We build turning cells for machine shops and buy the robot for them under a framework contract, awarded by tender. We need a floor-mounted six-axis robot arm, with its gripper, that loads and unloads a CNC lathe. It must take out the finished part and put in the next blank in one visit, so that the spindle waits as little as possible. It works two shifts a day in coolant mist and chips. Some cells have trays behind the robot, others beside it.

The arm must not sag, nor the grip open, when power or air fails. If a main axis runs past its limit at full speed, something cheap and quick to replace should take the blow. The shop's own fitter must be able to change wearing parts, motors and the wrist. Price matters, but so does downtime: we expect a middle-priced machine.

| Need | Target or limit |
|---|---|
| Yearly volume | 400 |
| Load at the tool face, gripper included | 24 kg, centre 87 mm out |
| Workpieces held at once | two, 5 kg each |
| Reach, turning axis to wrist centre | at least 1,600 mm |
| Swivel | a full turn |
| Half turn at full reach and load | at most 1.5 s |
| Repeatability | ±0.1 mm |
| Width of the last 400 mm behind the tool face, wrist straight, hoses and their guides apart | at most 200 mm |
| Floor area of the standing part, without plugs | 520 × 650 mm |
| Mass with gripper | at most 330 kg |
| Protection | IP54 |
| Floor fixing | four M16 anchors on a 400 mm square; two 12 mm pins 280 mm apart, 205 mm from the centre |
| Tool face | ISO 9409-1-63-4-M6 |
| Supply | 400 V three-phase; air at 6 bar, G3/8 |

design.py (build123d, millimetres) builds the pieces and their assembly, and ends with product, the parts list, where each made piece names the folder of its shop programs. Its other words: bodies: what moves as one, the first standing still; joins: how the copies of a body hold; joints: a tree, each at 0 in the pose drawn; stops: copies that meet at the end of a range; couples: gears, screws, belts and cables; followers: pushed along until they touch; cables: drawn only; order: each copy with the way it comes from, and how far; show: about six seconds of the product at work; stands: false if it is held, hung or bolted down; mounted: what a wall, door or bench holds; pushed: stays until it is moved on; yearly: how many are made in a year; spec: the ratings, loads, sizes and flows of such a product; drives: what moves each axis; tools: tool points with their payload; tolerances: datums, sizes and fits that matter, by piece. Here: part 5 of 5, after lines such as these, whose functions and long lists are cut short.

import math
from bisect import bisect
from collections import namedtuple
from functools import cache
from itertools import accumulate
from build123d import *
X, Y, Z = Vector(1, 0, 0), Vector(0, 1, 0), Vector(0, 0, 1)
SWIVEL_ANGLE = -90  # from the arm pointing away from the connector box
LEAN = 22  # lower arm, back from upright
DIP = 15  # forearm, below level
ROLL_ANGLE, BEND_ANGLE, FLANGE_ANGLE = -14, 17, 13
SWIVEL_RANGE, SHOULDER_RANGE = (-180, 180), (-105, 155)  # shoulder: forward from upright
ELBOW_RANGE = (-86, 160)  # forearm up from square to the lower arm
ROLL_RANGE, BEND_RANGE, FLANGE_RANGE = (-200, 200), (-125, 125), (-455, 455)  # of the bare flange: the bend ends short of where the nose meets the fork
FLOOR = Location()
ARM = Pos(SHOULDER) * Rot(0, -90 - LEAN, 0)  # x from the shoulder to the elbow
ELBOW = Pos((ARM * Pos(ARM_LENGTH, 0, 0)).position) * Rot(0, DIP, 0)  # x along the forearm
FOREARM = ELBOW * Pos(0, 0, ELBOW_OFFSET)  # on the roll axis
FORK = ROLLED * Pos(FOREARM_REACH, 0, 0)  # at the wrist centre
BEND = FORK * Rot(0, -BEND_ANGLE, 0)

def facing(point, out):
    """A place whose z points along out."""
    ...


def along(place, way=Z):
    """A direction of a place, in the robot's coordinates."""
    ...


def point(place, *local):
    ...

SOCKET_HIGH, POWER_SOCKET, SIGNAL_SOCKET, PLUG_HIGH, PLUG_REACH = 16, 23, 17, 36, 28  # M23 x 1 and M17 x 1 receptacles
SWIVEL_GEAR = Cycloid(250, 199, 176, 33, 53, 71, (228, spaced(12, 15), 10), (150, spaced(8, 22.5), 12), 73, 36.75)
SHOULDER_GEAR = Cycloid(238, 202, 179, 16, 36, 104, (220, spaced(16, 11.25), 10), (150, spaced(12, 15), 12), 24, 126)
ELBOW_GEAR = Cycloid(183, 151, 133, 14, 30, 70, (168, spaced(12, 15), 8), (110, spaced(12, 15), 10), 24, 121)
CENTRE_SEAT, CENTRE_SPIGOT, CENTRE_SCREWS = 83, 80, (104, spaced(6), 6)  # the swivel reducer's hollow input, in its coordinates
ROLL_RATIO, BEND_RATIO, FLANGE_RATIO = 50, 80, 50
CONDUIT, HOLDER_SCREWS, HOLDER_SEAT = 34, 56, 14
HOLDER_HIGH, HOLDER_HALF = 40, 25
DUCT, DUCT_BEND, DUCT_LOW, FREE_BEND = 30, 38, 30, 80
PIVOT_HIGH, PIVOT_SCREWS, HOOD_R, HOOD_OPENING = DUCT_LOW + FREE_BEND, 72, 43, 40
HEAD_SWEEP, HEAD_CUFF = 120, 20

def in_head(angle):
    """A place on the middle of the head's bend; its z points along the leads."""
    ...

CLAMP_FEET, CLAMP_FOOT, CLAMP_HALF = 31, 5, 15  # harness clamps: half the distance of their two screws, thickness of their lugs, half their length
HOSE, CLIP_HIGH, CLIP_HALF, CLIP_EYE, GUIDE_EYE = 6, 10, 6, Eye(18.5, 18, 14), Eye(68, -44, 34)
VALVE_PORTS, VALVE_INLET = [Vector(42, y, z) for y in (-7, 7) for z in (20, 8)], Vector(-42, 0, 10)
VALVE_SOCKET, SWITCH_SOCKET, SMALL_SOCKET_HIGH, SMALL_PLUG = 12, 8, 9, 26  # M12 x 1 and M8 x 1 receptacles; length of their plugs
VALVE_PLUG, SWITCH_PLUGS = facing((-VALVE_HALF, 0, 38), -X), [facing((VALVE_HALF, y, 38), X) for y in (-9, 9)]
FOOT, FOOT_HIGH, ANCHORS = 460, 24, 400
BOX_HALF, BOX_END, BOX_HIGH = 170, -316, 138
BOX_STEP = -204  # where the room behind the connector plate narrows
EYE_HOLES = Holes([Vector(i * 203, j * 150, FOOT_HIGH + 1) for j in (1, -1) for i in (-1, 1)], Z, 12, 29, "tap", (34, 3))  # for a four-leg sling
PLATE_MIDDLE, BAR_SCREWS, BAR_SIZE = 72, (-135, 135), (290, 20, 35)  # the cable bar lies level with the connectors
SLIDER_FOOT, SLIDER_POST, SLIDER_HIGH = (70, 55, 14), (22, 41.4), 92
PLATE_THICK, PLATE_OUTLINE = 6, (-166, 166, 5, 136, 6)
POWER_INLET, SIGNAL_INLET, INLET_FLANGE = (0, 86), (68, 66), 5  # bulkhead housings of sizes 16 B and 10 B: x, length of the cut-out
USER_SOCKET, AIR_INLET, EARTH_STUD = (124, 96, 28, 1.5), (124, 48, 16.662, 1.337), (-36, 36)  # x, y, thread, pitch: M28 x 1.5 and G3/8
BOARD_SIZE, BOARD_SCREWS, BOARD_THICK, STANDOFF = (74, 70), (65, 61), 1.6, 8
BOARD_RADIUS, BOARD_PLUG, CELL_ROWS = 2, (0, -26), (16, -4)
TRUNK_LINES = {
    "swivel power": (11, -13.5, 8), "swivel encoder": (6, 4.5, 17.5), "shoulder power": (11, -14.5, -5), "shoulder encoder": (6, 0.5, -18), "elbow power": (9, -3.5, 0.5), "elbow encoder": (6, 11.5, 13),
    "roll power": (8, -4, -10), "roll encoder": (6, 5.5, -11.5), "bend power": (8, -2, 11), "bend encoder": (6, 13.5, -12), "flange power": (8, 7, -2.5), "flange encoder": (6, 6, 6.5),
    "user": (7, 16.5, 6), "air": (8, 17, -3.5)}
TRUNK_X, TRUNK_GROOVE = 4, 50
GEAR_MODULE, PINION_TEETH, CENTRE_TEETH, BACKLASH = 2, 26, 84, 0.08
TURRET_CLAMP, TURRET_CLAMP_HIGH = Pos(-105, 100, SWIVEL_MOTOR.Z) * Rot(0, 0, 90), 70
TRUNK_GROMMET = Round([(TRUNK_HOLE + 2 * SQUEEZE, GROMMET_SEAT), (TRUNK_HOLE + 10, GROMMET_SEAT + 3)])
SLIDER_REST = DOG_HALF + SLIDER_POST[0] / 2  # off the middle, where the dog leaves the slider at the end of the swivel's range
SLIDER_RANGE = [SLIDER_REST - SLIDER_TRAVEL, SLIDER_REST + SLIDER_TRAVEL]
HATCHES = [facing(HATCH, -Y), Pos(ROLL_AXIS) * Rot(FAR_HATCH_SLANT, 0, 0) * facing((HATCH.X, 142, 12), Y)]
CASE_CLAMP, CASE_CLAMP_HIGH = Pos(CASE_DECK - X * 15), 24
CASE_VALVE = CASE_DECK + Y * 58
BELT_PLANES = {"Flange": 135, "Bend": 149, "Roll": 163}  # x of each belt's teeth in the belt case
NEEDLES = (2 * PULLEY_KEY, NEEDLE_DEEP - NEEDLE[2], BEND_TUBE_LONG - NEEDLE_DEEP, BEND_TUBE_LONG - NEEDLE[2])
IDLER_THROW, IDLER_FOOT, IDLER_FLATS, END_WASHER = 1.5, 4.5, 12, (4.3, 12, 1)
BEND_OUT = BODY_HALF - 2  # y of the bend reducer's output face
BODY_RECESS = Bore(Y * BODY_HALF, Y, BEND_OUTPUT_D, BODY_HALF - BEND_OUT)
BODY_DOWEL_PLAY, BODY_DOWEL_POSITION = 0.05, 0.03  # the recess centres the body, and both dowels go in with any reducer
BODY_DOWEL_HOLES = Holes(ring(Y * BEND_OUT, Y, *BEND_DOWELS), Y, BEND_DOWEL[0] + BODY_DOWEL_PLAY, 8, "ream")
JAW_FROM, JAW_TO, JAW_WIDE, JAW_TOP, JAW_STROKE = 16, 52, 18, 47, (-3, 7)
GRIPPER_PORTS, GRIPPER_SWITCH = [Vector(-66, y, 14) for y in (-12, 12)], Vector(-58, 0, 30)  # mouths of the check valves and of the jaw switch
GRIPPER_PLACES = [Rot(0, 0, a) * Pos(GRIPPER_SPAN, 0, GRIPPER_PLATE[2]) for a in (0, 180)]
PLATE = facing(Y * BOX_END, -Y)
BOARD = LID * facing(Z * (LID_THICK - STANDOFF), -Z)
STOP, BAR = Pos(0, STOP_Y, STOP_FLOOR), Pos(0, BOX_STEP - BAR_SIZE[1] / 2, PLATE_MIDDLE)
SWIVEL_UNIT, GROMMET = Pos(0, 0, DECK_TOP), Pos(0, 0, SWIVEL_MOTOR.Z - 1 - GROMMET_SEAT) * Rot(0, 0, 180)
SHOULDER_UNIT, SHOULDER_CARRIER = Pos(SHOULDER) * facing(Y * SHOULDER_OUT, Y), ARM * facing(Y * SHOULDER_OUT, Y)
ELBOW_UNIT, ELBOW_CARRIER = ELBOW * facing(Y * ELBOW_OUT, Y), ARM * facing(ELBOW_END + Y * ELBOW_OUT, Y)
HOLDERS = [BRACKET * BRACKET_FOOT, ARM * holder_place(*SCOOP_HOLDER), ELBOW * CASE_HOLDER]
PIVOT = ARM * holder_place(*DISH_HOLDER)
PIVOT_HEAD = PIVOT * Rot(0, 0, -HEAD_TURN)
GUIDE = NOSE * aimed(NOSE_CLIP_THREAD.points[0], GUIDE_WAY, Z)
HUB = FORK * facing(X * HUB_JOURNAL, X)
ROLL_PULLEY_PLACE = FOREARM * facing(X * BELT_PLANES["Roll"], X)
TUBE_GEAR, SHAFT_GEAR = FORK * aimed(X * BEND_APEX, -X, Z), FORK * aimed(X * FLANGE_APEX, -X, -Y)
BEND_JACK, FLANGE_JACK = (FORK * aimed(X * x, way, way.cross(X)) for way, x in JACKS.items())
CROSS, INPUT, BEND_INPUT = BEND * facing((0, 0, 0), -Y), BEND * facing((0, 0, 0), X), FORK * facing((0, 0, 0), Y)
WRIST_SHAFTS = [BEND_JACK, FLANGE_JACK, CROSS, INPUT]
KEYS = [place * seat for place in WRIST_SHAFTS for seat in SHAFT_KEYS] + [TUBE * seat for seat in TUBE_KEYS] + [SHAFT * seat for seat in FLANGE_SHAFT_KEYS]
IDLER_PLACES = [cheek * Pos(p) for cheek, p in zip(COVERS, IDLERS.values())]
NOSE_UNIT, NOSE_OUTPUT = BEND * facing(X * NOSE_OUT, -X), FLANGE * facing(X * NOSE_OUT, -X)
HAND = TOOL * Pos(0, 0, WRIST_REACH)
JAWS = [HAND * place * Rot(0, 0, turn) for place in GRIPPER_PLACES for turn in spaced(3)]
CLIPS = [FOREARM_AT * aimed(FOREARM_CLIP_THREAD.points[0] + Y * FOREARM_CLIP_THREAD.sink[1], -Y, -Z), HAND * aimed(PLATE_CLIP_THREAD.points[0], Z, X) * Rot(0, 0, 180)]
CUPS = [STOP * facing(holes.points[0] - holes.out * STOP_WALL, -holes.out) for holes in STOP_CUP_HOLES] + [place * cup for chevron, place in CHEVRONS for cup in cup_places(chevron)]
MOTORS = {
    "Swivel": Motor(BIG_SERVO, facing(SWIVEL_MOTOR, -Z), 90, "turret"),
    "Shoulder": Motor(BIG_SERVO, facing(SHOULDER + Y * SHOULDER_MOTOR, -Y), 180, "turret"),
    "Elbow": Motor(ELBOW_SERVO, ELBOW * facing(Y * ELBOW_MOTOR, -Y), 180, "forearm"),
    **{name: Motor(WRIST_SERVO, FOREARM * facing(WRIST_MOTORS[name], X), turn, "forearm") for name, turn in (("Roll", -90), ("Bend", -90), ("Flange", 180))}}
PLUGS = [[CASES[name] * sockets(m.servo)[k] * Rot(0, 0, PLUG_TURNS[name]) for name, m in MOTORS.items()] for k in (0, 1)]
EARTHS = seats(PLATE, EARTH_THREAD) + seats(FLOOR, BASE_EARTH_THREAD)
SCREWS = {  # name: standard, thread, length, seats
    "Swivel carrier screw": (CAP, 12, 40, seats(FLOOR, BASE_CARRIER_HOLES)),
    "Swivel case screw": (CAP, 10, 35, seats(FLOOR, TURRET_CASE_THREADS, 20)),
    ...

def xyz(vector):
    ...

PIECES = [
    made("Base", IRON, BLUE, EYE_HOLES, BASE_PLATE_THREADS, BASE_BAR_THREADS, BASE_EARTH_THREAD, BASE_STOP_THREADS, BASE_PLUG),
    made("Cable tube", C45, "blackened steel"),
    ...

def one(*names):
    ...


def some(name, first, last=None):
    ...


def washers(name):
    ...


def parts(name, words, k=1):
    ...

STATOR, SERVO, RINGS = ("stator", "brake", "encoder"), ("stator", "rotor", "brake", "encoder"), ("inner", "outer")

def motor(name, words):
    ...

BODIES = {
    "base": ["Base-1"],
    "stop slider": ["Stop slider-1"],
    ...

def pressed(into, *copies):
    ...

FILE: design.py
# Glue is retaining compound. Screws go in with thread locker, grease plugs with thread sealant, and covers and joint faces without an O-ring with liquid gasket; none of these is listed
JOINS = [
    *pressed("Base-1", "Cable tube-1"), *pressed("Cable tube-1", "Edge bush-1"), *pressed("Battery lid-1", *some("Standoff", 1, 4)),
    ["Cable clamp-1", "Trunk sleeve-1", "clamp"], *pressed("Turret-1", "Swivel seal-1", "Trunk grommet-1", *some("Arm buffer pin", 1, 2)), *pressed("Swivel reducer input-1", "Centre bearing inner-1"),
    *pressed("Elbow housing-1", *some("Frame dowel", 1, 2), *some("Arm buffer pin", 3, 4)),
    *pressed("Wrist fork-1", *some("Shaft seal", 1, 2)), *pressed("Trunnion-1", "Shaft seal-3"), *pressed("Roll hub-1", "Tube seal-1"), *pressed("Bend tube-1", *some("Needle seal", 1, 2)),
    *pressed("Roll tube-1", *some("Drive dowel", 1, 4)), *pressed("Roll hub-1", *some("Drive dowel", 5, 7)), *pressed("Roll bearing housing-1", "Roll seal-1"),
    *pressed("Bend tube-1", *some("Tube bearing inner", 1, 2), *some("Needle bearing", 1, len(NEEDLES))), *pressed("Bend reducer output-1", *some("Bend dowel", 1, 2)),
    *(join for k in range(1, len(WRIST_SHAFTS) + 1) for join in pressed(f"Wrist shaft-{k}", *some("Wrist bearing inner", 2 * k - 1, 2 * k))),
    *pressed("Trunnion-1", "Trunnion bearing inner-1"), *pressed("Gripper plate-1", *one("Centring disc", "Tool dowel")),
    ["Centre bearing outer-1", "Turret-1", "glue"], ["Tube bearing outer-2", "Roll hub-1", "glue"], ["Trunnion bearing outer-1", "Wrist fork-1", "glue"]]


def hinge(name, on, place, way=Z, moves=None, limits=None, pose=0):
    joint = {"name": name, "type": "hinge", "on": on, "moves": moves or name, "at": xyz(place.position), "axis": xyz(along(place, way))}
    return joint | ({"range": [round(limit - pose, 2) for limit in limits]} if limits else {})


JOINTS = [
    hinge("swivel", "base", SWIVEL_UNIT, Z, "turret", SWIVEL_RANGE, SWIVEL_ANGLE),
    hinge("shoulder", "turret", SHOULDER_UNIT, Z, "lower arm", SHOULDER_RANGE, -LEAN),
    hinge("elbow", "lower arm", ELBOW_UNIT, -Z, "forearm", ELBOW_RANGE, -LEAN - DIP),
    hinge("roll", "forearm", HUB, Z, "fork", ROLL_RANGE, ROLL_ANGLE),
    hinge("bend", "fork", FORK, -Y, "bend body", BEND_RANGE, BEND_ANGLE),
    hinge("flange", "bend body", NOSE_UNIT, -Z, "hand", FLANGE_RANGE, FLANGE_ANGLE),
    {"name": "stop slider", "type": "slide", "on": "base", "moves": "stop slider", "at": xyz(point(STOP, -SLIDER_REST, 0, SLIDER_FOOT[2] / 2)), "axis": xyz(X), "range": SLIDER_RANGE},
    hinge("holder head", "lower arm", PIVOT, limits=ELBOW_RANGE, pose=-LEAN - DIP),
    hinge("centre gear", "turret", SWIVEL_UNIT * Pos(0, 0, CENTRE_SEAT)),
    *(hinge(f"{name.lower()} rotor", m.link, m.place) for name, m in MOTORS.items()),
    hinge("roll input", "forearm", ROLL_PULLEY_PLACE),
    hinge("bend tube", "fork", TUBE_GEAR), hinge("bend jack", "fork", BEND_JACK), hinge("bend input", "fork", BEND_INPUT),
    hinge("flange shaft", "fork", SHAFT_GEAR), hinge("flange jack", "fork", FLANGE_JACK), hinge("cross shaft", "bend body", CROSS), hinge("flange input", "bend body", INPUT),
    hinge("bend idler", "fork", IDLER_PLACES[0] * Pos(0, 0, IDLER_FOOT)), hinge("flange idler", "fork", IDLER_PLACES[1] * Pos(0, 0, IDLER_FOOT)),
    *({"name": f"jaw {k}", "type": "slide", "on": "hand", "moves": f"jaw {k}", "at": xyz(point(place, JAW_FROM, 0, JAW_TOP)), "axis": xyz(along(place, X)), "range": list(JAW_STROKE)} for k, place in enumerate(JAWS, 1))]


def geared(follows, drive, ratio, follower, driver, unit=False):
    return {"follows": follows, "drive": drive, "ratio": ratio, "between": [follower, driver]} | ({"unit": True} if unit else {})


def belted(follows, drive, follower, driver, belt, back=False):
    return {"follows": follows, "drive": drive, "between": [follower, driver], "belt": belt} | ({"crossed": True} if back else {})


# Rolling turns the bend and flange motors too, and bending the flange motor, a turn for a turn, which the controller takes off; the couples follow each motor's own axis only
COUPLES = [
    {"follows": "holder head", "drive": "elbow", "ratio": 1, "cable": True},  # the conduit drags it round
    geared("centre gear", "swivel", SWIVEL_GEAR.ratio, "Swivel reducer input-1", "Swivel reducer carrier-1", True),
    geared("swivel rotor", "centre gear", CENTRE_TEETH / PINION_TEETH, "Swivel pinion-1", "Centre gear-1"),
    geared("shoulder rotor", "shoulder", -SHOULDER_GEAR.ratio, "Shoulder reducer input-1", "Shoulder reducer carrier-1", True),
    geared("elbow rotor", "elbow", -ELBOW_GEAR.ratio, "Elbow reducer input-1", "Elbow reducer carrier-1", True),
    geared("roll input", "roll", -ROLL_RATIO, "Roll reducer input-1", "Roll reducer output-1", True),
    belted("roll rotor", "roll input", "Roll motor pulley-1", "Roll pulley-1", "Roll belt-1"),
    geared("bend input", "bend", BEND_RATIO, "Bend reducer input-1", "Bend reducer output-1", True),
    belted("bend jack", "bend input", "Wrist pulley-1", "Wrist pulley-4", "Bend belt-1"),
    belted("bend idler", "bend input", "Idler bearing outer-1", "Wrist pulley-4", "Bend belt-1", True),
    geared("bend tube", "bend jack", -1, "Tube mitre gear-1", "Bend mitre gear-1"),
    belted("bend rotor", "bend tube", "Bend motor pulley-1", "Tube pulley-1", "Motor belt-1"),
    geared("flange input", "flange", -FLANGE_RATIO, "Flange reducer input-1", "Flange reducer output-1", True),
    geared("cross shaft", "flange input", -1, "Mitre gear-2", "Left mitre gear-2"),
    belted("flange jack", "cross shaft", "Wrist pulley-2", "Wrist pulley-3", "Flange belt-1"),
    belted("flange idler", "cross shaft", "Idler bearing outer-2", "Wrist pulley-3", "Flange belt-1", True),
    geared("flange shaft", "flange jack", -1, "Mitre gear-1", "Left mitre gear-1"),
    belted("flange rotor", "flange shaft", "Flange motor pulley-1", "Shaft pulley-1", "Motor belt-2")]

# Rated and peak torque at the joint (N m) and speed (degrees a second): the lesser of the reducer's rating and the motor's torque through its gearing, less a fifth for losses
RATINGS = {"Swivel": (980, 2450, 197), "Shoulder": (1280, 3800, 190), "Elbow": (600, 1500, 210), "Roll": (99, 280, 410), "Bend": (82, 178, 410), "Flange": (33, 73, 620)}
DRIVES = [{"joint": name.lower(), "by": motor(name, ("stator", "rotor")), "rated": rated, "peak": peak, "speed": speed, "brake": True} | ({"with": "roll"} if name in ("Bend", "Flange") else {})
          for name, (rated, peak, speed) in RATINGS.items()]
# One wedge piston moves the three jaws of a gripper together; each is listed with its share of the force
DRIVES += [{"joint": f"jaw {k + 1}", "by": [f"Gripper body-{k // 3 + 1}", f"Gripper jaw-{k + 1}"], "rated": 550, "peak": 600, "speed": 100} for k in range(len(JAWS))]


# ---------------------------------------------------------------- order of assembly
def put(copies, way=None, travel=60):
    return {"put": copies if isinstance(copies, list) else [copies]} | ({"from": xyz(way), "travel": travel} if way else {})


def group(name, *steps):
    return {"group": name, "steps": list(steps)}


def fitted(name, way, travel, *steps):
    """A group that is built aside and then put on."""
    return [group(name, *steps), put(f"@{name}", way, travel)]


def driven(name, first=1, last=None, travel=None):
    """Screws that go in along one direction."""
    _, _, long, places = SCREWS[name]
    return put(some(name, first, last or len(places)), along(places[first - 1]), travel or long + 25)


def each_driven(name, first=1, last=None):
    return [driven(name, k, k) for k in range(first, (last or len(SCREWS[name][3])) + 1)]


def led_in(copy, *moves):
    """Its way out of its place, move by move."""
    return {"put": [copy], "path": [xyz(move) for move in moves]}


def beside_forearm(name):
    """Screws along the forearm, each brought in from the side."""
    _, _, long, places = SCREWS[name]
    radial = [p.position - FOREARM.position - AHEAD * (p.position - FOREARM.position).dot(AHEAD) for p in places]
    return [led_in(f"{name}-{k}", along(place) * (long + 5), way.normalized() * 200) for k, (place, way) in enumerate(zip(places, radial), 1)]


def shaft_steps(k, travel=70):
    """A wrist shaft gets its bearings, seal, shim and keys, and goes into its seat and its gear."""
    out = along(WRIST_SHAFTS[k - 1])
    seal = [put(f"Shaft seal-{k}", out, 30)] if k < len(WRIST_SHAFTS) else []
    return [*fitted(f"shaft {k}", out, travel, put(f"Wrist shaft-{k}"), put(parts("Wrist bearing", RINGS, 2 * k - 1), -out, 30), *seal, put(parts("Wrist bearing", RINGS, 2 * k), out, 30),
                    put(f"Gear shim-{k}", -out, 30), put(some("Key", 2 * k - 1, 2 * k), along(WRIST_SHAFTS[k - 1], X), 10)),
            driven("Retainer screw", 2 * k - 1, 2 * k)]


def keyed(k):
    return put(f"Key-{k}", along(KEYS[k - 1], X), 10)


def pulley_steps(way, belt, idler, *numbers):
    """The belt goes on slack; then its idler is set."""
    return [*(put(f"Wrist pulley-{k}", way, 25) for k in numbers), put(belt, way, 20), *(step for k in numbers for step in (put(f"Pulley washer-{k}", way, 10), driven("End screw", k, k))),
            put(f"Idler eccentric-{idler}", way, 25), put(parts("Idler bearing", RINGS, idler), way, 20), put(f"Idler washer-{idler}", way, 10), driven("Idler screw", idler, idler)]


def bracket_steps(name, k, cup, buffer, first):
    """The stop bracket of the shoulder (k 1) or the elbow (k 2) gets its cups and buffers, and goes onto its pins."""
    ways = [along(place) for place in CUPS[2 * k:2 * k + 2]]
    stops = [put(f"{piece}-{n}", way, 20) for n, way in enumerate(ways, first) for piece in (cup, buffer)]
    return [put(some("Arm buffer pin", 2 * k - 1, 2 * k), -Y, 50), *fitted(f"{name.lower()} stop", -Y, 50, put(f"{name} stop bracket-1"), *stops, *each_driven(f"{name} buffer screw")), driven("Stop bracket screw", k, k)]


def cycloid_steps(name, way, *more):
    return [put(parts(f"{name} reducer", ("case", "carrier", "input"))), put(f"{name} case O-ring-1", way, 100), *more]


AHEAD, ACROSS, NOSEWARD, OUTWARD = along(FOREARM, X), along(FORK, Y), along(BEND, X), along(HAND)
TURRET_STEPS = [
    put("Turret-1"), put("Swivel seal-1", -Z, 100),
    *fitted("swivel reducer", -Z, 120, *cycloid_steps("Swivel", Z), put("Carrier O-ring-1", -Z, 10), put("Centre gear-1", Z, 40), driven("Centre gear screw"), put(parts("Centre bearing", RINGS), Z, 20)),
    driven("Swivel case screw")]
ELBOW_STEPS = [
    put("Elbow housing-1"), put(some("Frame dowel", 1, 2), AHEAD, 20),
    *fitted("elbow reducer", -Y, 130, *cycloid_steps("Elbow", Y)), driven("Elbow case screw"),
    put("Motor O-ring-3", Y, 10), put(motor("Elbow", SERVO), Y, 70), driven("Main motor screw", 9, 12), driven("Input gear screw", 2, 2, 110), put("Elbow carrier O-ring-1", -Y, 10),
    *bracket_steps("Elbow", 2, "Small crush cup", "Small buffer", 1), driven("Grease plug", 5, 5), driven("Belt case plug")]
HUB_STEPS = [
    put("Roll hub-1"), put(some("Drive dowel", 5, 6), -AHEAD, 20), put("Drive dowel-7", AHEAD, 20),
    *fitted("roll bearing housing", -AHEAD, 60, put("Roll bearing housing-1"), put("Roll seal-1", AHEAD, 20)),
    put(parts("Roll bearing", RINGS, 2), -AHEAD, 50), put(parts("Roll bearing", RINGS, 1), -AHEAD, 50), put("Roll bearing shim-1", -AHEAD, 20)]
SHAFTS_STEPS = [
    put("Bend tube-1"), *(put(f"Needle {piece}", -AHEAD, 100) for piece in ("bearing-2", "bearing-1", "seal-1")), *(put(f"Needle {piece}", AHEAD, 100) for piece in ("bearing-3", "seal-2", "bearing-4")),
    put("Tube seal-1", AHEAD, 45), put(parts("Tube bearing", RINGS, 2), AHEAD, 40), put("Tube gear shim-1", AHEAD, 30), keyed(10), put("Tube mitre gear-1", AHEAD, 30), driven("Mitre set screw", 1, 1),
    *fitted("flange shaft", AHEAD, 640, put("Flange shaft-1"), put("Thrust bearing-1", AHEAD, 40), put("Gear shim-5", AHEAD, 30), keyed(12), put("Mitre gear-1", AHEAD, 30), driven("Mitre set screw", 3, 3))]
BODY_STEPS = [
    put("Bend body-1"), led_in("Left mitre gear-2", -NOSEWARD * 22, -ACROSS * 60), *shaft_steps(4, 80), driven("Mitre set screw", 6, 6, 40), *each_driven("Grease plug", 8, 9),
    put(parts("Flange reducer", ("case", "output", "input")), NOSEWARD, 50), put("End washer-1", NOSEWARD, 40), driven("End screw", 5, 5, 50),
    put("Nose cap-1", NOSEWARD, 40), driven("Nose cap screw"), put("Flange O-ring-1", NOSEWARD, 10), put("Tool flange-1", NOSEWARD, 20), driven("Tool flange screw")]
TRUNNION_STEPS = [
    put("Trunnion-1"), *shaft_steps(3), put("Mitre gear-2", ACROSS, 35), driven("Mitre set screw", 5, 5, 40), put(parts("Trunnion bearing", RINGS), ACROSS, 35)]
WRIST_STEPS = [
    put("Wrist fork-1"),
    led_in("Left mitre gear-1", ACROSS * 4, -AHEAD * 90), *shaft_steps(2), driven("Mitre set screw", 4, 4, 60),
    led_in("Bend mitre gear-1", -ACROSS * 4, -AHEAD * 70), *shaft_steps(1), driven("Mitre set screw", 2, 2, 40),
    *fitted("bend body", NOSEWARD, 130, *BODY_STEPS),
    *fitted("bend reducer", ACROSS, 70, put(parts("Bend reducer", ("case", "output", "input"))), put(some("Bend dowel", 1, 2), -ACROSS, 15)), driven("Bend case screw"), driven("Bend output screw", travel=110),
    *fitted("trunnion", -ACROSS, 70, *TRUNNION_STEPS), driven("Trunnion screw"),
    *pulley_steps(ACROSS, "Bend belt-1", 1, 1, 4), *pulley_steps(-ACROSS, "Flange belt-1", 2, 2, 3),
    put("Cheek cover-1", ACROSS, 30), driven("Cover screw", 1, 5), put("Cheek cover-2", -ACROSS, 30), driven("Cover screw", 6, 10), *each_driven("Grease plug", 6, 7)]
FOREARM_STEPS = [
    put("Wrist drive frame-1"), put(parts("Roll reducer", ("case", "output", "input")), -AHEAD, 60), driven("Roll case screw"),
    *fitted("roll tube", AHEAD, 30, put("Roll tube-1"), put(some("Drive dowel", 3, 4), -AHEAD, 20), put("Roll flange-1", -AHEAD, 20), driven("Roll tube screw"),
            put(some("Drive dowel", 1, 2), AHEAD, 20), put("Drive ring-1", AHEAD, 20), driven("Drive ring screw")), driven("Roll flange screw"),
    put("Forearm-1", AHEAD, 480), driven("Forearm screw"),
    *fitted("roll hub", AHEAD, 30, *HUB_STEPS), driven("Hub screw"), *beside_forearm("Nose screw"),
    *fitted("wrist shafts", AHEAD, 640, *SHAFTS_STEPS), put("Hose guide-1", along(GUIDE), 20), put("Hose clip-1", along(CLIPS[0]), 20), *each_driven("Clip screw", 1, 2),
    put("Wave washer-1", -AHEAD, 60), put(parts("Tube bearing", RINGS), -AHEAD, 60), put("Roll pulley-1", -AHEAD, 50), driven("Roll pulley screw"), put("Roll belt-1", -AHEAD, 50),
    keyed(9), put("Tube pulley-1", -AHEAD, 50), driven("Tube pulley set screw"), put("Motor belt-1", -AHEAD, 40),
    put("Thrust washer-1", -AHEAD, 25), keyed(11), put("Shaft pulley-1", -AHEAD, 25), driven("Shaft pulley set screw"), put("Motor belt-2", -AHEAD, 20)]
PLATE_STEPS = [
    put("Connector plate-1"), put(one("Power connector", "Robot connector"), -Y, 30), driven("Inlet screw"), put(one("User connector", "Air inlet"), -Y, 30), put(one("User connector nut", "Air inlet nut"), Y, 25),
    put("Toothed washer-1", Y, 10), put("Earth lug-1", Y, 10), driven("Earth screw", 1, 1)]
HAND_STEPS = [
    put("Gripper plate-1"), put(one("Centring disc", "Tool dowel"), -OUTWARD, 15),
    *(put([f"Gripper body-{k}", *some("Gripper jaw", 3 * k - 2, 3 * k)], OUTWARD, 15) for k in (1, 2)), driven("Gripper screw"), put(some("Finger", 1, len(JAWS)), OUTWARD, 15), driven("Finger screw"),
    put("Hose clip-2", OUTWARD, 15), driven("Clip screw", 3, 3)]
ORDER = [
    put("Base-1"), put("Cable tube-1", Z, 40), put(some("Eye bolt", 1, len(EYE_HOLES.points)), Z, 30), driven("Base grease plug"),
    *fitted("turret", Z, 150, *TURRET_STEPS), driven("Swivel carrier screw"), put("Edge bush-1", -Z, 30), put("Trunk grommet-1", Z, 30),
    put("Stop slider-1", Z, 30),
    *fitted("swivel stop", Z, 100, put("Stop block-1"), put(some("Crush cup", 1, 2), Z, 40), put(some("Buffer", 1, 2), Z, 40), *each_driven("Swivel buffer screw")), driven("Stop block screw"),
    put("Motor O-ring-1", Z, 10), *fitted("swivel motor", Z, 80, put(motor("Swivel", SERVO)), put("Swivel pinion-1", -Z, 60), driven("Pinion set screw")), driven("Main motor screw", 1, 4),
    *fitted("shoulder reducer", -Y, 170, *cycloid_steps("Shoulder", Y)), driven("Shoulder case screw"),
    put("Motor O-ring-2", Y, 10), put(motor("Shoulder", SERVO), Y, 70), driven("Main motor screw", 5, 8), driven("Input gear screw", 1, 1, 140), put("Carrier O-ring-2", -Y, 10),
    *bracket_steps("Shoulder", 1, "Crush cup", "Buffer", 3), *each_driven("Grease plug", 1, 2),
    put("Lower arm-1", -Y, 60), put(washers("Shoulder"), -Y, 120), driven("Shoulder carrier screw"), *each_driven("Grease plug", 3, 4),
    *fitted("elbow", Y, 60, *ELBOW_STEPS), put(washers("Elbow"), -Y, 80), driven("Elbow carrier screw"),
    *fitted("forearm", AHEAD, 80, *FOREARM_STEPS), *beside_forearm("Frame screw"),
    *(step for k, name in enumerate(BELT_PLANES, 1)
      for step in fitted(f"{name.lower()} motor", -AHEAD, 70, put(motor(name, SERVO)), put(f"{name} motor pulley-1", AHEAD, 50), driven("Motor pulley set screw", k, k))), driven("Wrist motor screw"),
    put("Belt hatch-1", -Y, 20), driven("Hatch screw", 1, 4), put("Belt hatch-2", along(ELBOW * HATCHES[1]), 20), driven("Hatch screw", 5, 8),
    *fitted("wrist", AHEAD, 80, *WRIST_STEPS), *beside_forearm("Fork screw"),
    put("Turret harness clamp-1", Z, 20), driven("Harness clamp screw", 1, 2), put(one("Elbow harness clamp", "Valve block"), along(ELBOW), 20), driven("Harness clamp screw", 3, 4), driven("Valve screw"),
    put("Valve plug-1", -AHEAD, 15), put(some("Switch plug", 1, 2), AHEAD, 15),
    *(put([f"Power plug-{k}", f"Encoder plug-{k}"], along(place), 20) for k, place in enumerate(PLUGS[0], 1)),
    put("Conduit bracket-1", -Y, 20), driven("Bracket screw"), put("Conduit holder-1", along(HOLDERS[0]), 20), driven("Bracket holder screw", travel=80),
    put(some("Conduit holder", 2, 3), -Y, 80), driven("Holder screw", travel=120), put(parts("Swivel holder", ("foot", "head")), -Y, 80), driven("Holder foot screw", travel=130),
    *fitted("strain relief", -Y, 130, put("Cable bar-1"), put("Trunk sleeve-1", Z, 40), put("Cable clamp-1", Z, 40), driven("Cable clamp screw")), driven("Cable bar screw", travel=130),
    put("Toothed washer-2", -Y, 120), put("Earth lug-2", -Y, 120), driven("Earth screw", 2, 2, 130),
    *fitted("connector plate", -Y, 40, *PLATE_STEPS), driven("Plate screw"),
    *fitted("battery lid", -Y, 40, put("Battery lid-1"), put(some("Standoff", 1, 4), -Y, 15), put("Battery board-1", Y, 10), driven("Board screw")), driven("Lid screw"),
    *fitted("gripper", OUTWARD, 20, *HAND_STEPS), driven("Gripper plate screw")]


# ---------------------------------------------------------------- cables
def on(body, place, *corners):
    """Corners of a cable's course that a link carries, in the coordinates of a place."""
    return [(body, point(place, *corner)) for corner in corners]


def course(radius, corners):
    """Points (link, place, direction) along straights between the corners and bends round them."""
    ways = [(b - a).normalized() for (_, a), (_, b) in zip(corners, corners[1:])]
    points = [(*corners[0], ways[0])]
    for (body, corner), before, after in zip(corners[1:], ways, ways[1:]):
        half = math.radians(before.get_angle(after)) / 2
        reach = radius * math.tan(half)
        crown = [(body, corner + (after - before).normalized() * (radius / math.cos(half) - radius), (before + after).normalized())] if half > 0.5 else []
        points += [(body, corner - before * reach, before), *crown, (body, corner + after * reach, after)] if half > 0.01 else [(body, corner, after)]
    return points + [(*corners[-1], ways[-1])]


def lane(points, sideways, across, up, twist=0):
    """The same course, off its middle. sideways: the way across at its start; from there it twists evenly."""
    runs, before, beside = [0, *accumulate((b[1] - a[1]).length for a, b in zip(points, points[1:]))], points[0][2], []
    for run, (body, p, way) in zip(runs, points):
        sideways, before = sideways - (before + way) * (sideways.dot(way) / (1 + before.dot(way))), way
        beside.append((body, p + (sideways * across + sideways.cross(way) * up).rotate(Axis((0, 0, 0), way), twist * run / runs[-1]), way))
    return beside


def cable(d, points, finish="black rubber"):
    return {"d": d, "finish": finish, "through": [[body, xyz(p), xyz(way)] for body, p, way in points]}


def lead(d, corners, finish="black rubber"):
    return cable(d, course(CABLE_BEND * d, corners), finish)


def to_plug(kind, name, run):
    return on(MOTORS[name].link, PLUGS[kind][list(MOTORS).index(name)], (PLUG_REACH + run, 0, PLUG_HIGH), (PLUG_REACH, 0, PLUG_HIGH))


def at_valve(place, mouth, run):
    return on("forearm", ELBOW * Pos(CASE_VALVE) * place, (0, 0, mouth + run), (0, 0, mouth))


CABLE_BEND, CONNECTOR_BACK, AIR = 3.1, BOX_END - PLATE_THICK + 18, "light grey plastic"  # bends in cable diameters
POWER, ENCODER = 0, 1

# From the strain relief the trunk lies in a loose turn under the deck and rises to the turret's grommet: over this length, half a turn of the swivel twists it 175 degrees a metre
LOOP, FAN_BEND, TRUNK_BEND, TRUNK_TOP, PACK_ASIDE = 125, 38, 56, GROMMET.position.Z + TRUNK_GROMMET.out[-1][1], 5.5
SWIVEL_LOOP = course(TRUNK_BEND, on("base", Pos(0, 0, PLATE_MIDDLE), (TRUNK_X, BOX_STEP, 0), (TRUNK_X, -160, 0), (LOOP, -90, 0), (LOOP, LOOP, 0), (-LOOP, LOOP, 0), (-LOOP, 0, 0), (0, 0, 0))
                     + on("turret", GROMMET, (0, 0, 0)))
IN_GROMMET = course(TRUNK_BEND, on("turret", GROMMET, (0, 0, 0)) + on("turret", FLOOR, (0, 0, TRUNK_TOP)))

# The arm's pack comes round the turret's tail, runs in the conduits and through the lower arm, and ends in the clamp on the elbow housing.
# The lower conduit hangs 780 long between its holders; leaning right back, the arm needs 750.
# From its end in the scoop to the swivel holder's head the leads lie free for 750 mm: the elbow's 123 degrees either way twist them 165 degrees a metre, of the 180 that they are rated for.
TAIL_BEND, CONDUIT_BEND, CONDUIT_END, PACK_TWIST = 42, 115, 45, 13

LOWER_CONDUIT = course(CONDUIT_BEND, on("turret", HOLDERS[0], (-HOLDER_HALF - 4, 0, HOLDER_HIGH), (100, 0, HOLDER_HIGH)) + on("turret", FLOOR, (-60, -400, 275))
                       + on("lower arm", FLOOR, (100, -420, 365)) + on("lower arm", HOLDERS[1], (-235, 0, HOLDER_HIGH), (CONDUIT_END, 0, HOLDER_HIGH)))
UPPER_CONDUIT = course(CONDUIT_BEND, on("holder head", PIVOT_HEAD * in_head(HEAD_SWEEP), (0, 0, 0), (0, 0, 76)) + on("forearm", HOLDERS[2], (-75, 0, HOLDER_HIGH), (HOLDER_HALF, 0, HOLDER_HIGH)))
ROUND_TAIL = course(TAIL_BEND, on("turret", FLOOR, (-PACK_ASIDE, 0, TRUNK_TOP), (-PACK_ASIDE, 0, 353), (-68, 9, 348), (-110, 50, 336), (-200, 66, 326), (-256, -20, 320)) + on("turret", HOLDERS[0], (-74, 0, HOLDER_HIGH), (-HOLDER_HALF - 4, 0, HOLDER_HIGH)))
IN_ARM = course(FREE_BEND, on("lower arm", HOLDERS[1], (CONDUIT_END, 0, HOLDER_HIGH), (100, 0, HOLDER_HIGH)) + on("lower arm", ARM, (420, -204, 0), (590, -180, 36))
                + on("lower arm", PIVOT, (-FREE_BEND - 25, 0, DUCT_LOW), (0, 0, DUCT_LOW), (0, 0, PIVOT_HIGH)))
IN_HEAD = [("holder head", point(PIVOT_HEAD * in_head(a)), along(PIVOT_HEAD * in_head(a))) for a in (HEAD_SWEEP / 3, 2 * HEAD_SWEEP / 3)]
OVER_CASE = course(DUCT_BEND, on("forearm", HOLDERS[2], (HOLDER_HALF, 0, HOLDER_HIGH), (72, 0, HOLDER_HIGH)) + on("forearm", ELBOW * CASE_CLAMP, (55, 0, CASE_CLAMP_HIGH), (-CLAMP_HALF, 0, CASE_CLAMP_HIGH)))
ARM_PACK = ROUND_TAIL[:-1] + LOWER_CONDUIT + IN_ARM[1:-1] + IN_HEAD + UPPER_CONDUIT + OVER_CASE[1:]

# Each line runs in one length from the connector plate to its plug: its name in the trunk, where the pack's middle would meet the plate (x, z), its straight run and corners beyond the last clamp, and its lane in the arm's pack (across, up)
Strand = namedtuple("Strand", "name end run corners lane finish", defaults=(None, "black rubber"))
PACK_X, FAN_RUN = TRUNK_X + PACK_ASIDE, 35
TO_POWER, TO_SIGNAL = (PACK_X, PLATE_MIDDLE), (SIGNAL_INLET[0], PLATE_MIDDLE)


def to_fitting(name, fitting):
    _, across, up = TRUNK_LINES[name]
    return fitting[0] - across + PACK_ASIDE, fitting[1] - up


LINES = [
    Strand("swivel power", TO_POWER, 73, on("turret", TURRET_CLAMP, (-52, 3, TURRET_CLAMP_HIGH), (76, 3, TURRET_CLAMP_HIGH)) + to_plug(POWER, "Swivel", 38)),
    Strand("swivel encoder", TO_SIGNAL, 49, on("turret", TURRET_CLAMP, (-42, -6, TURRET_CLAMP_HIGH), (70, -6, TURRET_CLAMP_HIGH)) + to_plug(ENCODER, "Swivel", 24)),
    Strand("shoulder power", TO_POWER, 38, on("turret", FLOOR, (150, 40, 346)) + to_plug(POWER, "Shoulder", 30)),
    Strand("shoulder encoder", TO_SIGNAL, 21, on("turret", FLOOR, (150, 20, 326), (150, 215, 370)) + to_plug(ENCODER, "Shoulder", 20)),
    Strand("elbow power", TO_POWER, 36, on("forearm", ELBOW, (100, 156, 310), (100, 156, 40)) + to_plug(POWER, "Elbow", 64), (-9, 2.5)),
    Strand("roll power", TO_POWER, 20, to_plug(POWER, "Roll", 18), (-7, -6.5)),
    Strand("bend power", TO_POWER, 40, to_plug(POWER, "Bend", 18), (-3, 9)),
    Strand("flange power", TO_POWER, 70, on("forearm", ELBOW, (80, 170, 298)) + to_plug(POWER, "Flange", 30), (0.5, -3)),
    Strand("elbow encoder", TO_SIGNAL, 32, on("forearm", ELBOW, (70, 160, 308), (88, 160, 40)) + to_plug(ENCODER, "Elbow", 58), (4, 10)),
    Strand("roll encoder", TO_SIGNAL, 124, to_plug(ENCODER, "Roll", 14), (-0.5, -10.5)),
    Strand("bend encoder", TO_SIGNAL, 126, to_plug(ENCODER, "Bend", 14), (5.5, -9)),
    Strand("flange encoder", TO_SIGNAL, 60, on("forearm", ELBOW, (72, 110, 290), (-20, 166, 250)) + to_plug(ENCODER, "Flange", 22), (2, 4)),
    Strand("user", to_fitting("user", USER_SOCKET), 28, at_valve(VALVE_PLUG, SMALL_PLUG, 39), (9, 5)),
    Strand("air", to_fitting("air", AIR_INLET), 44, at_valve(facing(VALVE_INLET, -X), 0, 34), (9, -3), AIR)]


def strung(line):
    (d, across, up), (x, z), front = TRUNK_LINES[line.name], line.end, BOX_STEP - BAR_SIZE[1]
    fan = course(FAN_BEND, on("base", FLOOR, (x, CONNECTOR_BACK, z), (x, CONNECTOR_BACK + FAN_RUN, z), (PACK_X, front - FAN_RUN, PLATE_MIDDLE), (PACK_X, front, PLATE_MIDDLE)))
    points = lane(fan, X, across - PACK_ASIDE, up) + lane(SWIVEL_LOOP, X, across, up, SWIVEL_ANGLE) + lane(IN_GROMMET, -X, across, up)[1:]
    if line.lane:
        points += lane(ARM_PACK, -X, *line.lane, PACK_TWIST)[3:]
    body, last, way = points[-1]
    return cable(d, points + course(CABLE_BEND * d, [(body, last), (body, last + way * line.run), *line.corners])[1:], line.finish)


# The gripper's four hoses and two switch leads are one bundle. Behind the forearm it is a spiral, which pays out 700 mm through the guide ring as roll, bend and flange wind it on, and takes it back
SPIRAL_R, SPIRAL_TURNS, SPIRAL_PITCH, SPIRAL_START, BUNDLE_BEND = 24, 8, 30, 250, 26
SPIRAL = GUIDE * facing((-74 - SPIRAL_TURNS * SPIRAL_PITCH, GUIDE_EYE.aside, GUIDE_EYE.high), X)
SPIRAL_PLACES = [SPIRAL * Rot(0, 0, SPIRAL_START + 90 * k) * Pos(SPIRAL_R, 0, SPIRAL_PITCH * k / 4) for k in range(4 * SPIRAL_TURNS + 1)]
SPIRAL_WAY = Vector(0, 2 * math.pi * SPIRAL_R, SPIRAL_PITCH).normalized()


def through_eye(body, place, eye, *stations):
    return on(body, place, *((x, eye.aside, eye.high) for x in stations))


BUNDLE = (course(BUNDLE_BEND, on("forearm", ELBOW * Pos(CASE_VALVE), (92, 0, 14), (116, 0, 14)) + through_eye("forearm", CLIPS[0], CLIP_EYE, 30) + on("forearm", SPIRAL_PLACES[0], -SPIRAL_WAY * 25, Vector()))
          + [("forearm", place.position, along(place, SPIRAL_WAY)) for place in SPIRAL_PLACES[1:-1]]
          + course(BUNDLE_BEND, on("forearm", SPIRAL_PLACES[-1], Vector(), SPIRAL_WAY * 40) + through_eye("forearm", GUIDE, GUIDE_EYE, -8) + on("fork", FORK, (-40, 80, 170))
                   + on("hand", HAND, (160, -60, -60)) + through_eye("hand", CLIPS[1], CLIP_EYE, -60, CLIP_HALF)))


def gripper_line(d, across, up, start, hand, port, run, finish=AIR):
    points = lane(BUNDLE, Y, across, up)
    (body, last, way), (corner, inlet) = points[-1], on("hand", HAND * GRIPPER_PLACES[hand], port - X * run, port)
    ending = course(CABLE_BEND * d, [(body, last), (body, last + way * (corner[1] - last).dot(way)), corner, inlet])
    return cable(d, [("forearm", point(ELBOW, CASE_VALVE + start), AHEAD), *points, *ending[1:]], finish)


# Supply and wiring. The controller's cabinet (left out) holds six servo drives, the 24 V supply and the two-channel stop circuit, which opens the drives' contactors and drops the brakes.
#   Motor rails: 400 V three-phase from fused drives 1 to 6 by the power connector, and by a shielded, torsion-rated lead of its own to each motor's plug. Swivel and shoulder: 10 A rated, 30 A peak,
#     1.5 mm2, on the six 40 A poles. Elbow: 5.5 A and 16 A, 1 mm2; each wrist motor: 2.2 A and 6.5 A, 0.5 mm2; on twelve of the 16 A poles.
#   Brake rail: 24 V, 4 A in all, from the controller's six brake outputs and two returns, on the other eight poles; a pair in each motor's power lead.
#   Encoder rail: 5 V, 1.2 A, with a serial pair and a shield for each encoder, on 30 poles of the robot connector; each encoder has its own lead, and reports its motor's thermal protector.
#   Backup rail: 3.6 V, 0.3 mA, from the two cells of the battery board through its diodes to two more poles of that connector, and from there by a pair in each encoder lead.
#   User rail: 24 V, 2 A, by the user connector and the user cable to the valve plug: four outputs to the valves' coils, and four inputs from the jaw switches (open, gripping) by their leads and plugs.
#   Earth: from the power connector to a stud on the connector plate and to one in the base, and a core in every power lead.
#   Air: 6 bar from the inlet to the valve block, and two hoses to each gripper. Without power the valves stay as they are; without air the check valves and springs keep the grip.
CABLES = [
    *map(strung, LINES),
    cable(CONDUIT, LOWER_CONDUIT, "black plastic"), cable(CONDUIT, UPPER_CONDUIT, "black plastic"),
    *(gripper_line(HOSE, math.copysign(3, port.Y), 3 if k % 2 else -3, port, k // 2, GRIPPER_PORTS[k % 2], (20, 28, 28, 20)[k]) for k, port in enumerate(VALVE_PORTS)),
    *(gripper_line(4, (-7, 7)[k], 0, point(place, 0, 0, SMALL_PLUG), k, GRIPPER_SWITCH, 20, "black rubber") for k, place in enumerate(SWITCH_PLUGS)),
    lead(4, on("base", BOARD, (*BOARD_PLUG, BOARD_THICK), (*BOARD_PLUG, 42)) + on("base", Pos(SIGNAL_INLET[0], CONNECTOR_BACK, 47), (-120, 30, 0), (0, 30, 0), (0, 0, 0))),
    lead(4, on("base", FLOOR, (EARTH_STUD[0], BOX_END + 2, EARTH_STUD[1] + 7), (EARTH_STUD[0], CONNECTOR_BACK + 16, 40), (POWER_INLET[0], CONNECTOR_BACK + 16, 40), (POWER_INLET[0], CONNECTOR_BACK, 40)), "green rubber"),
    lead(4, on("base", EARTHS[1], (7, 0, 2), (16, 0, 46)) + on("base", FLOOR, (POWER_INLET[0], CONNECTOR_BACK + 40, 104), (POWER_INLET[0], CONNECTOR_BACK, 104)), "green rubber")]


# The payload takes in the gripper (6 kg) and holds with its centre so far beyond the flange: 50 N m at the bend. At the fingers that leaves two workpieces of 5 kg.
LOAD_CENTRE = 87


def grip(hand, opening):
    return {f"jaw {k}": opening for k in range(3 * hand - 2, 3 * hand + 1)}


product = {
    "name": "Six-axis machine tending robot",
    "yearly": 400,
    "pieces": {name: piece for pieces in PIECES for name, piece in pieces.items()},
    "bodies": BODIES,
    "joins": JOINS,
    "joints": JOINTS,
    "stops": [{"joint": "stop slider", "at": at, "between": ["Stop slider-1", f"Buffer-{k}"]} for k, at in enumerate(SLIDER_RANGE, 1)],
    "followers": [{"joint": "stop slider", "between": ["Stop slider-1", "Turret-1"], "pushed": True}],
    "couples": COUPLES,
    "drives": DRIVES,
    "tools": [{"on": "Tool flange-1", "at": xyz(point(HAND, 0, 0, LOAD_CENTRE)), "payload_kg": 24}],
    "tolerances": {"Bend body": {"general": "ISO 2768-mK", "datums": [xyz(Vector(BODY_RECESS.d / 2 - 2, BEND_OUT, 0)), xyz(Vector(BODY_RECESS.d / 2, BEND_OUT + 1, 0))],
                                 "features": [{"at": xyz(p - Y * 3), "size": "H7", "position": BODY_DOWEL_POSITION} for p in BODY_DOWEL_HOLES.points]}},
    "cables": CABLES,
    "order": ORDER,
    "show": [
        {"move": {"shoulder": 32, "elbow": 34, "bend": -8, **grip(1, JAW_STROKE[1])}, "seconds": 1},
        {"move": grip(1, JAW_STROKE[0]), "seconds": 0.3},
        {"move": {"shoulder": 22, "elbow": 20, "flange": 180}, "seconds": 0.7},
        {"move": {"shoulder": 32, "elbow": 34, **grip(2, JAW_STROKE[1])}, "seconds": 0.5},
        {"move": {"shoulder": 0, "elbow": 0, "roll": 70, "bend": 20}, "seconds": 0.8},
        {"move": {"swivel": 185, "shoulder": 55, "elbow": 35, "roll": 14, "bend": -72, "flange": 90}, "seconds": 1.5},
        {"move": grip(1, JAW_STROKE[1]), "seconds": 0.3},
        {"move": {"swivel": 0, "shoulder": 0, "elbow": 0, "roll": 0, "bend": 0, "flange": 0, **grip(1, 0), **grip(2, 0)}, "seconds": 1.5}],
    "stands": False,
    "mounted": ["Base-1"],
    "spec": {"grams": 274000, "volts": 400, "ip": 54, "mates": [["Tool flange-1", "PCD 63"], ["Base-1", f"holes {ANCHORS}"], ["Air inlet-1", "G3/8"]],
             "flows": [{"of": "air", "bar": 6, "in": xyz(point(PLATE, *AIR_INLET[:2], PLATE_THICK + 19)), "out": xyz(point(PLATE, *AIR_INLET[:2], PLATE_THICK - 18)), "bore": 6}]},
}
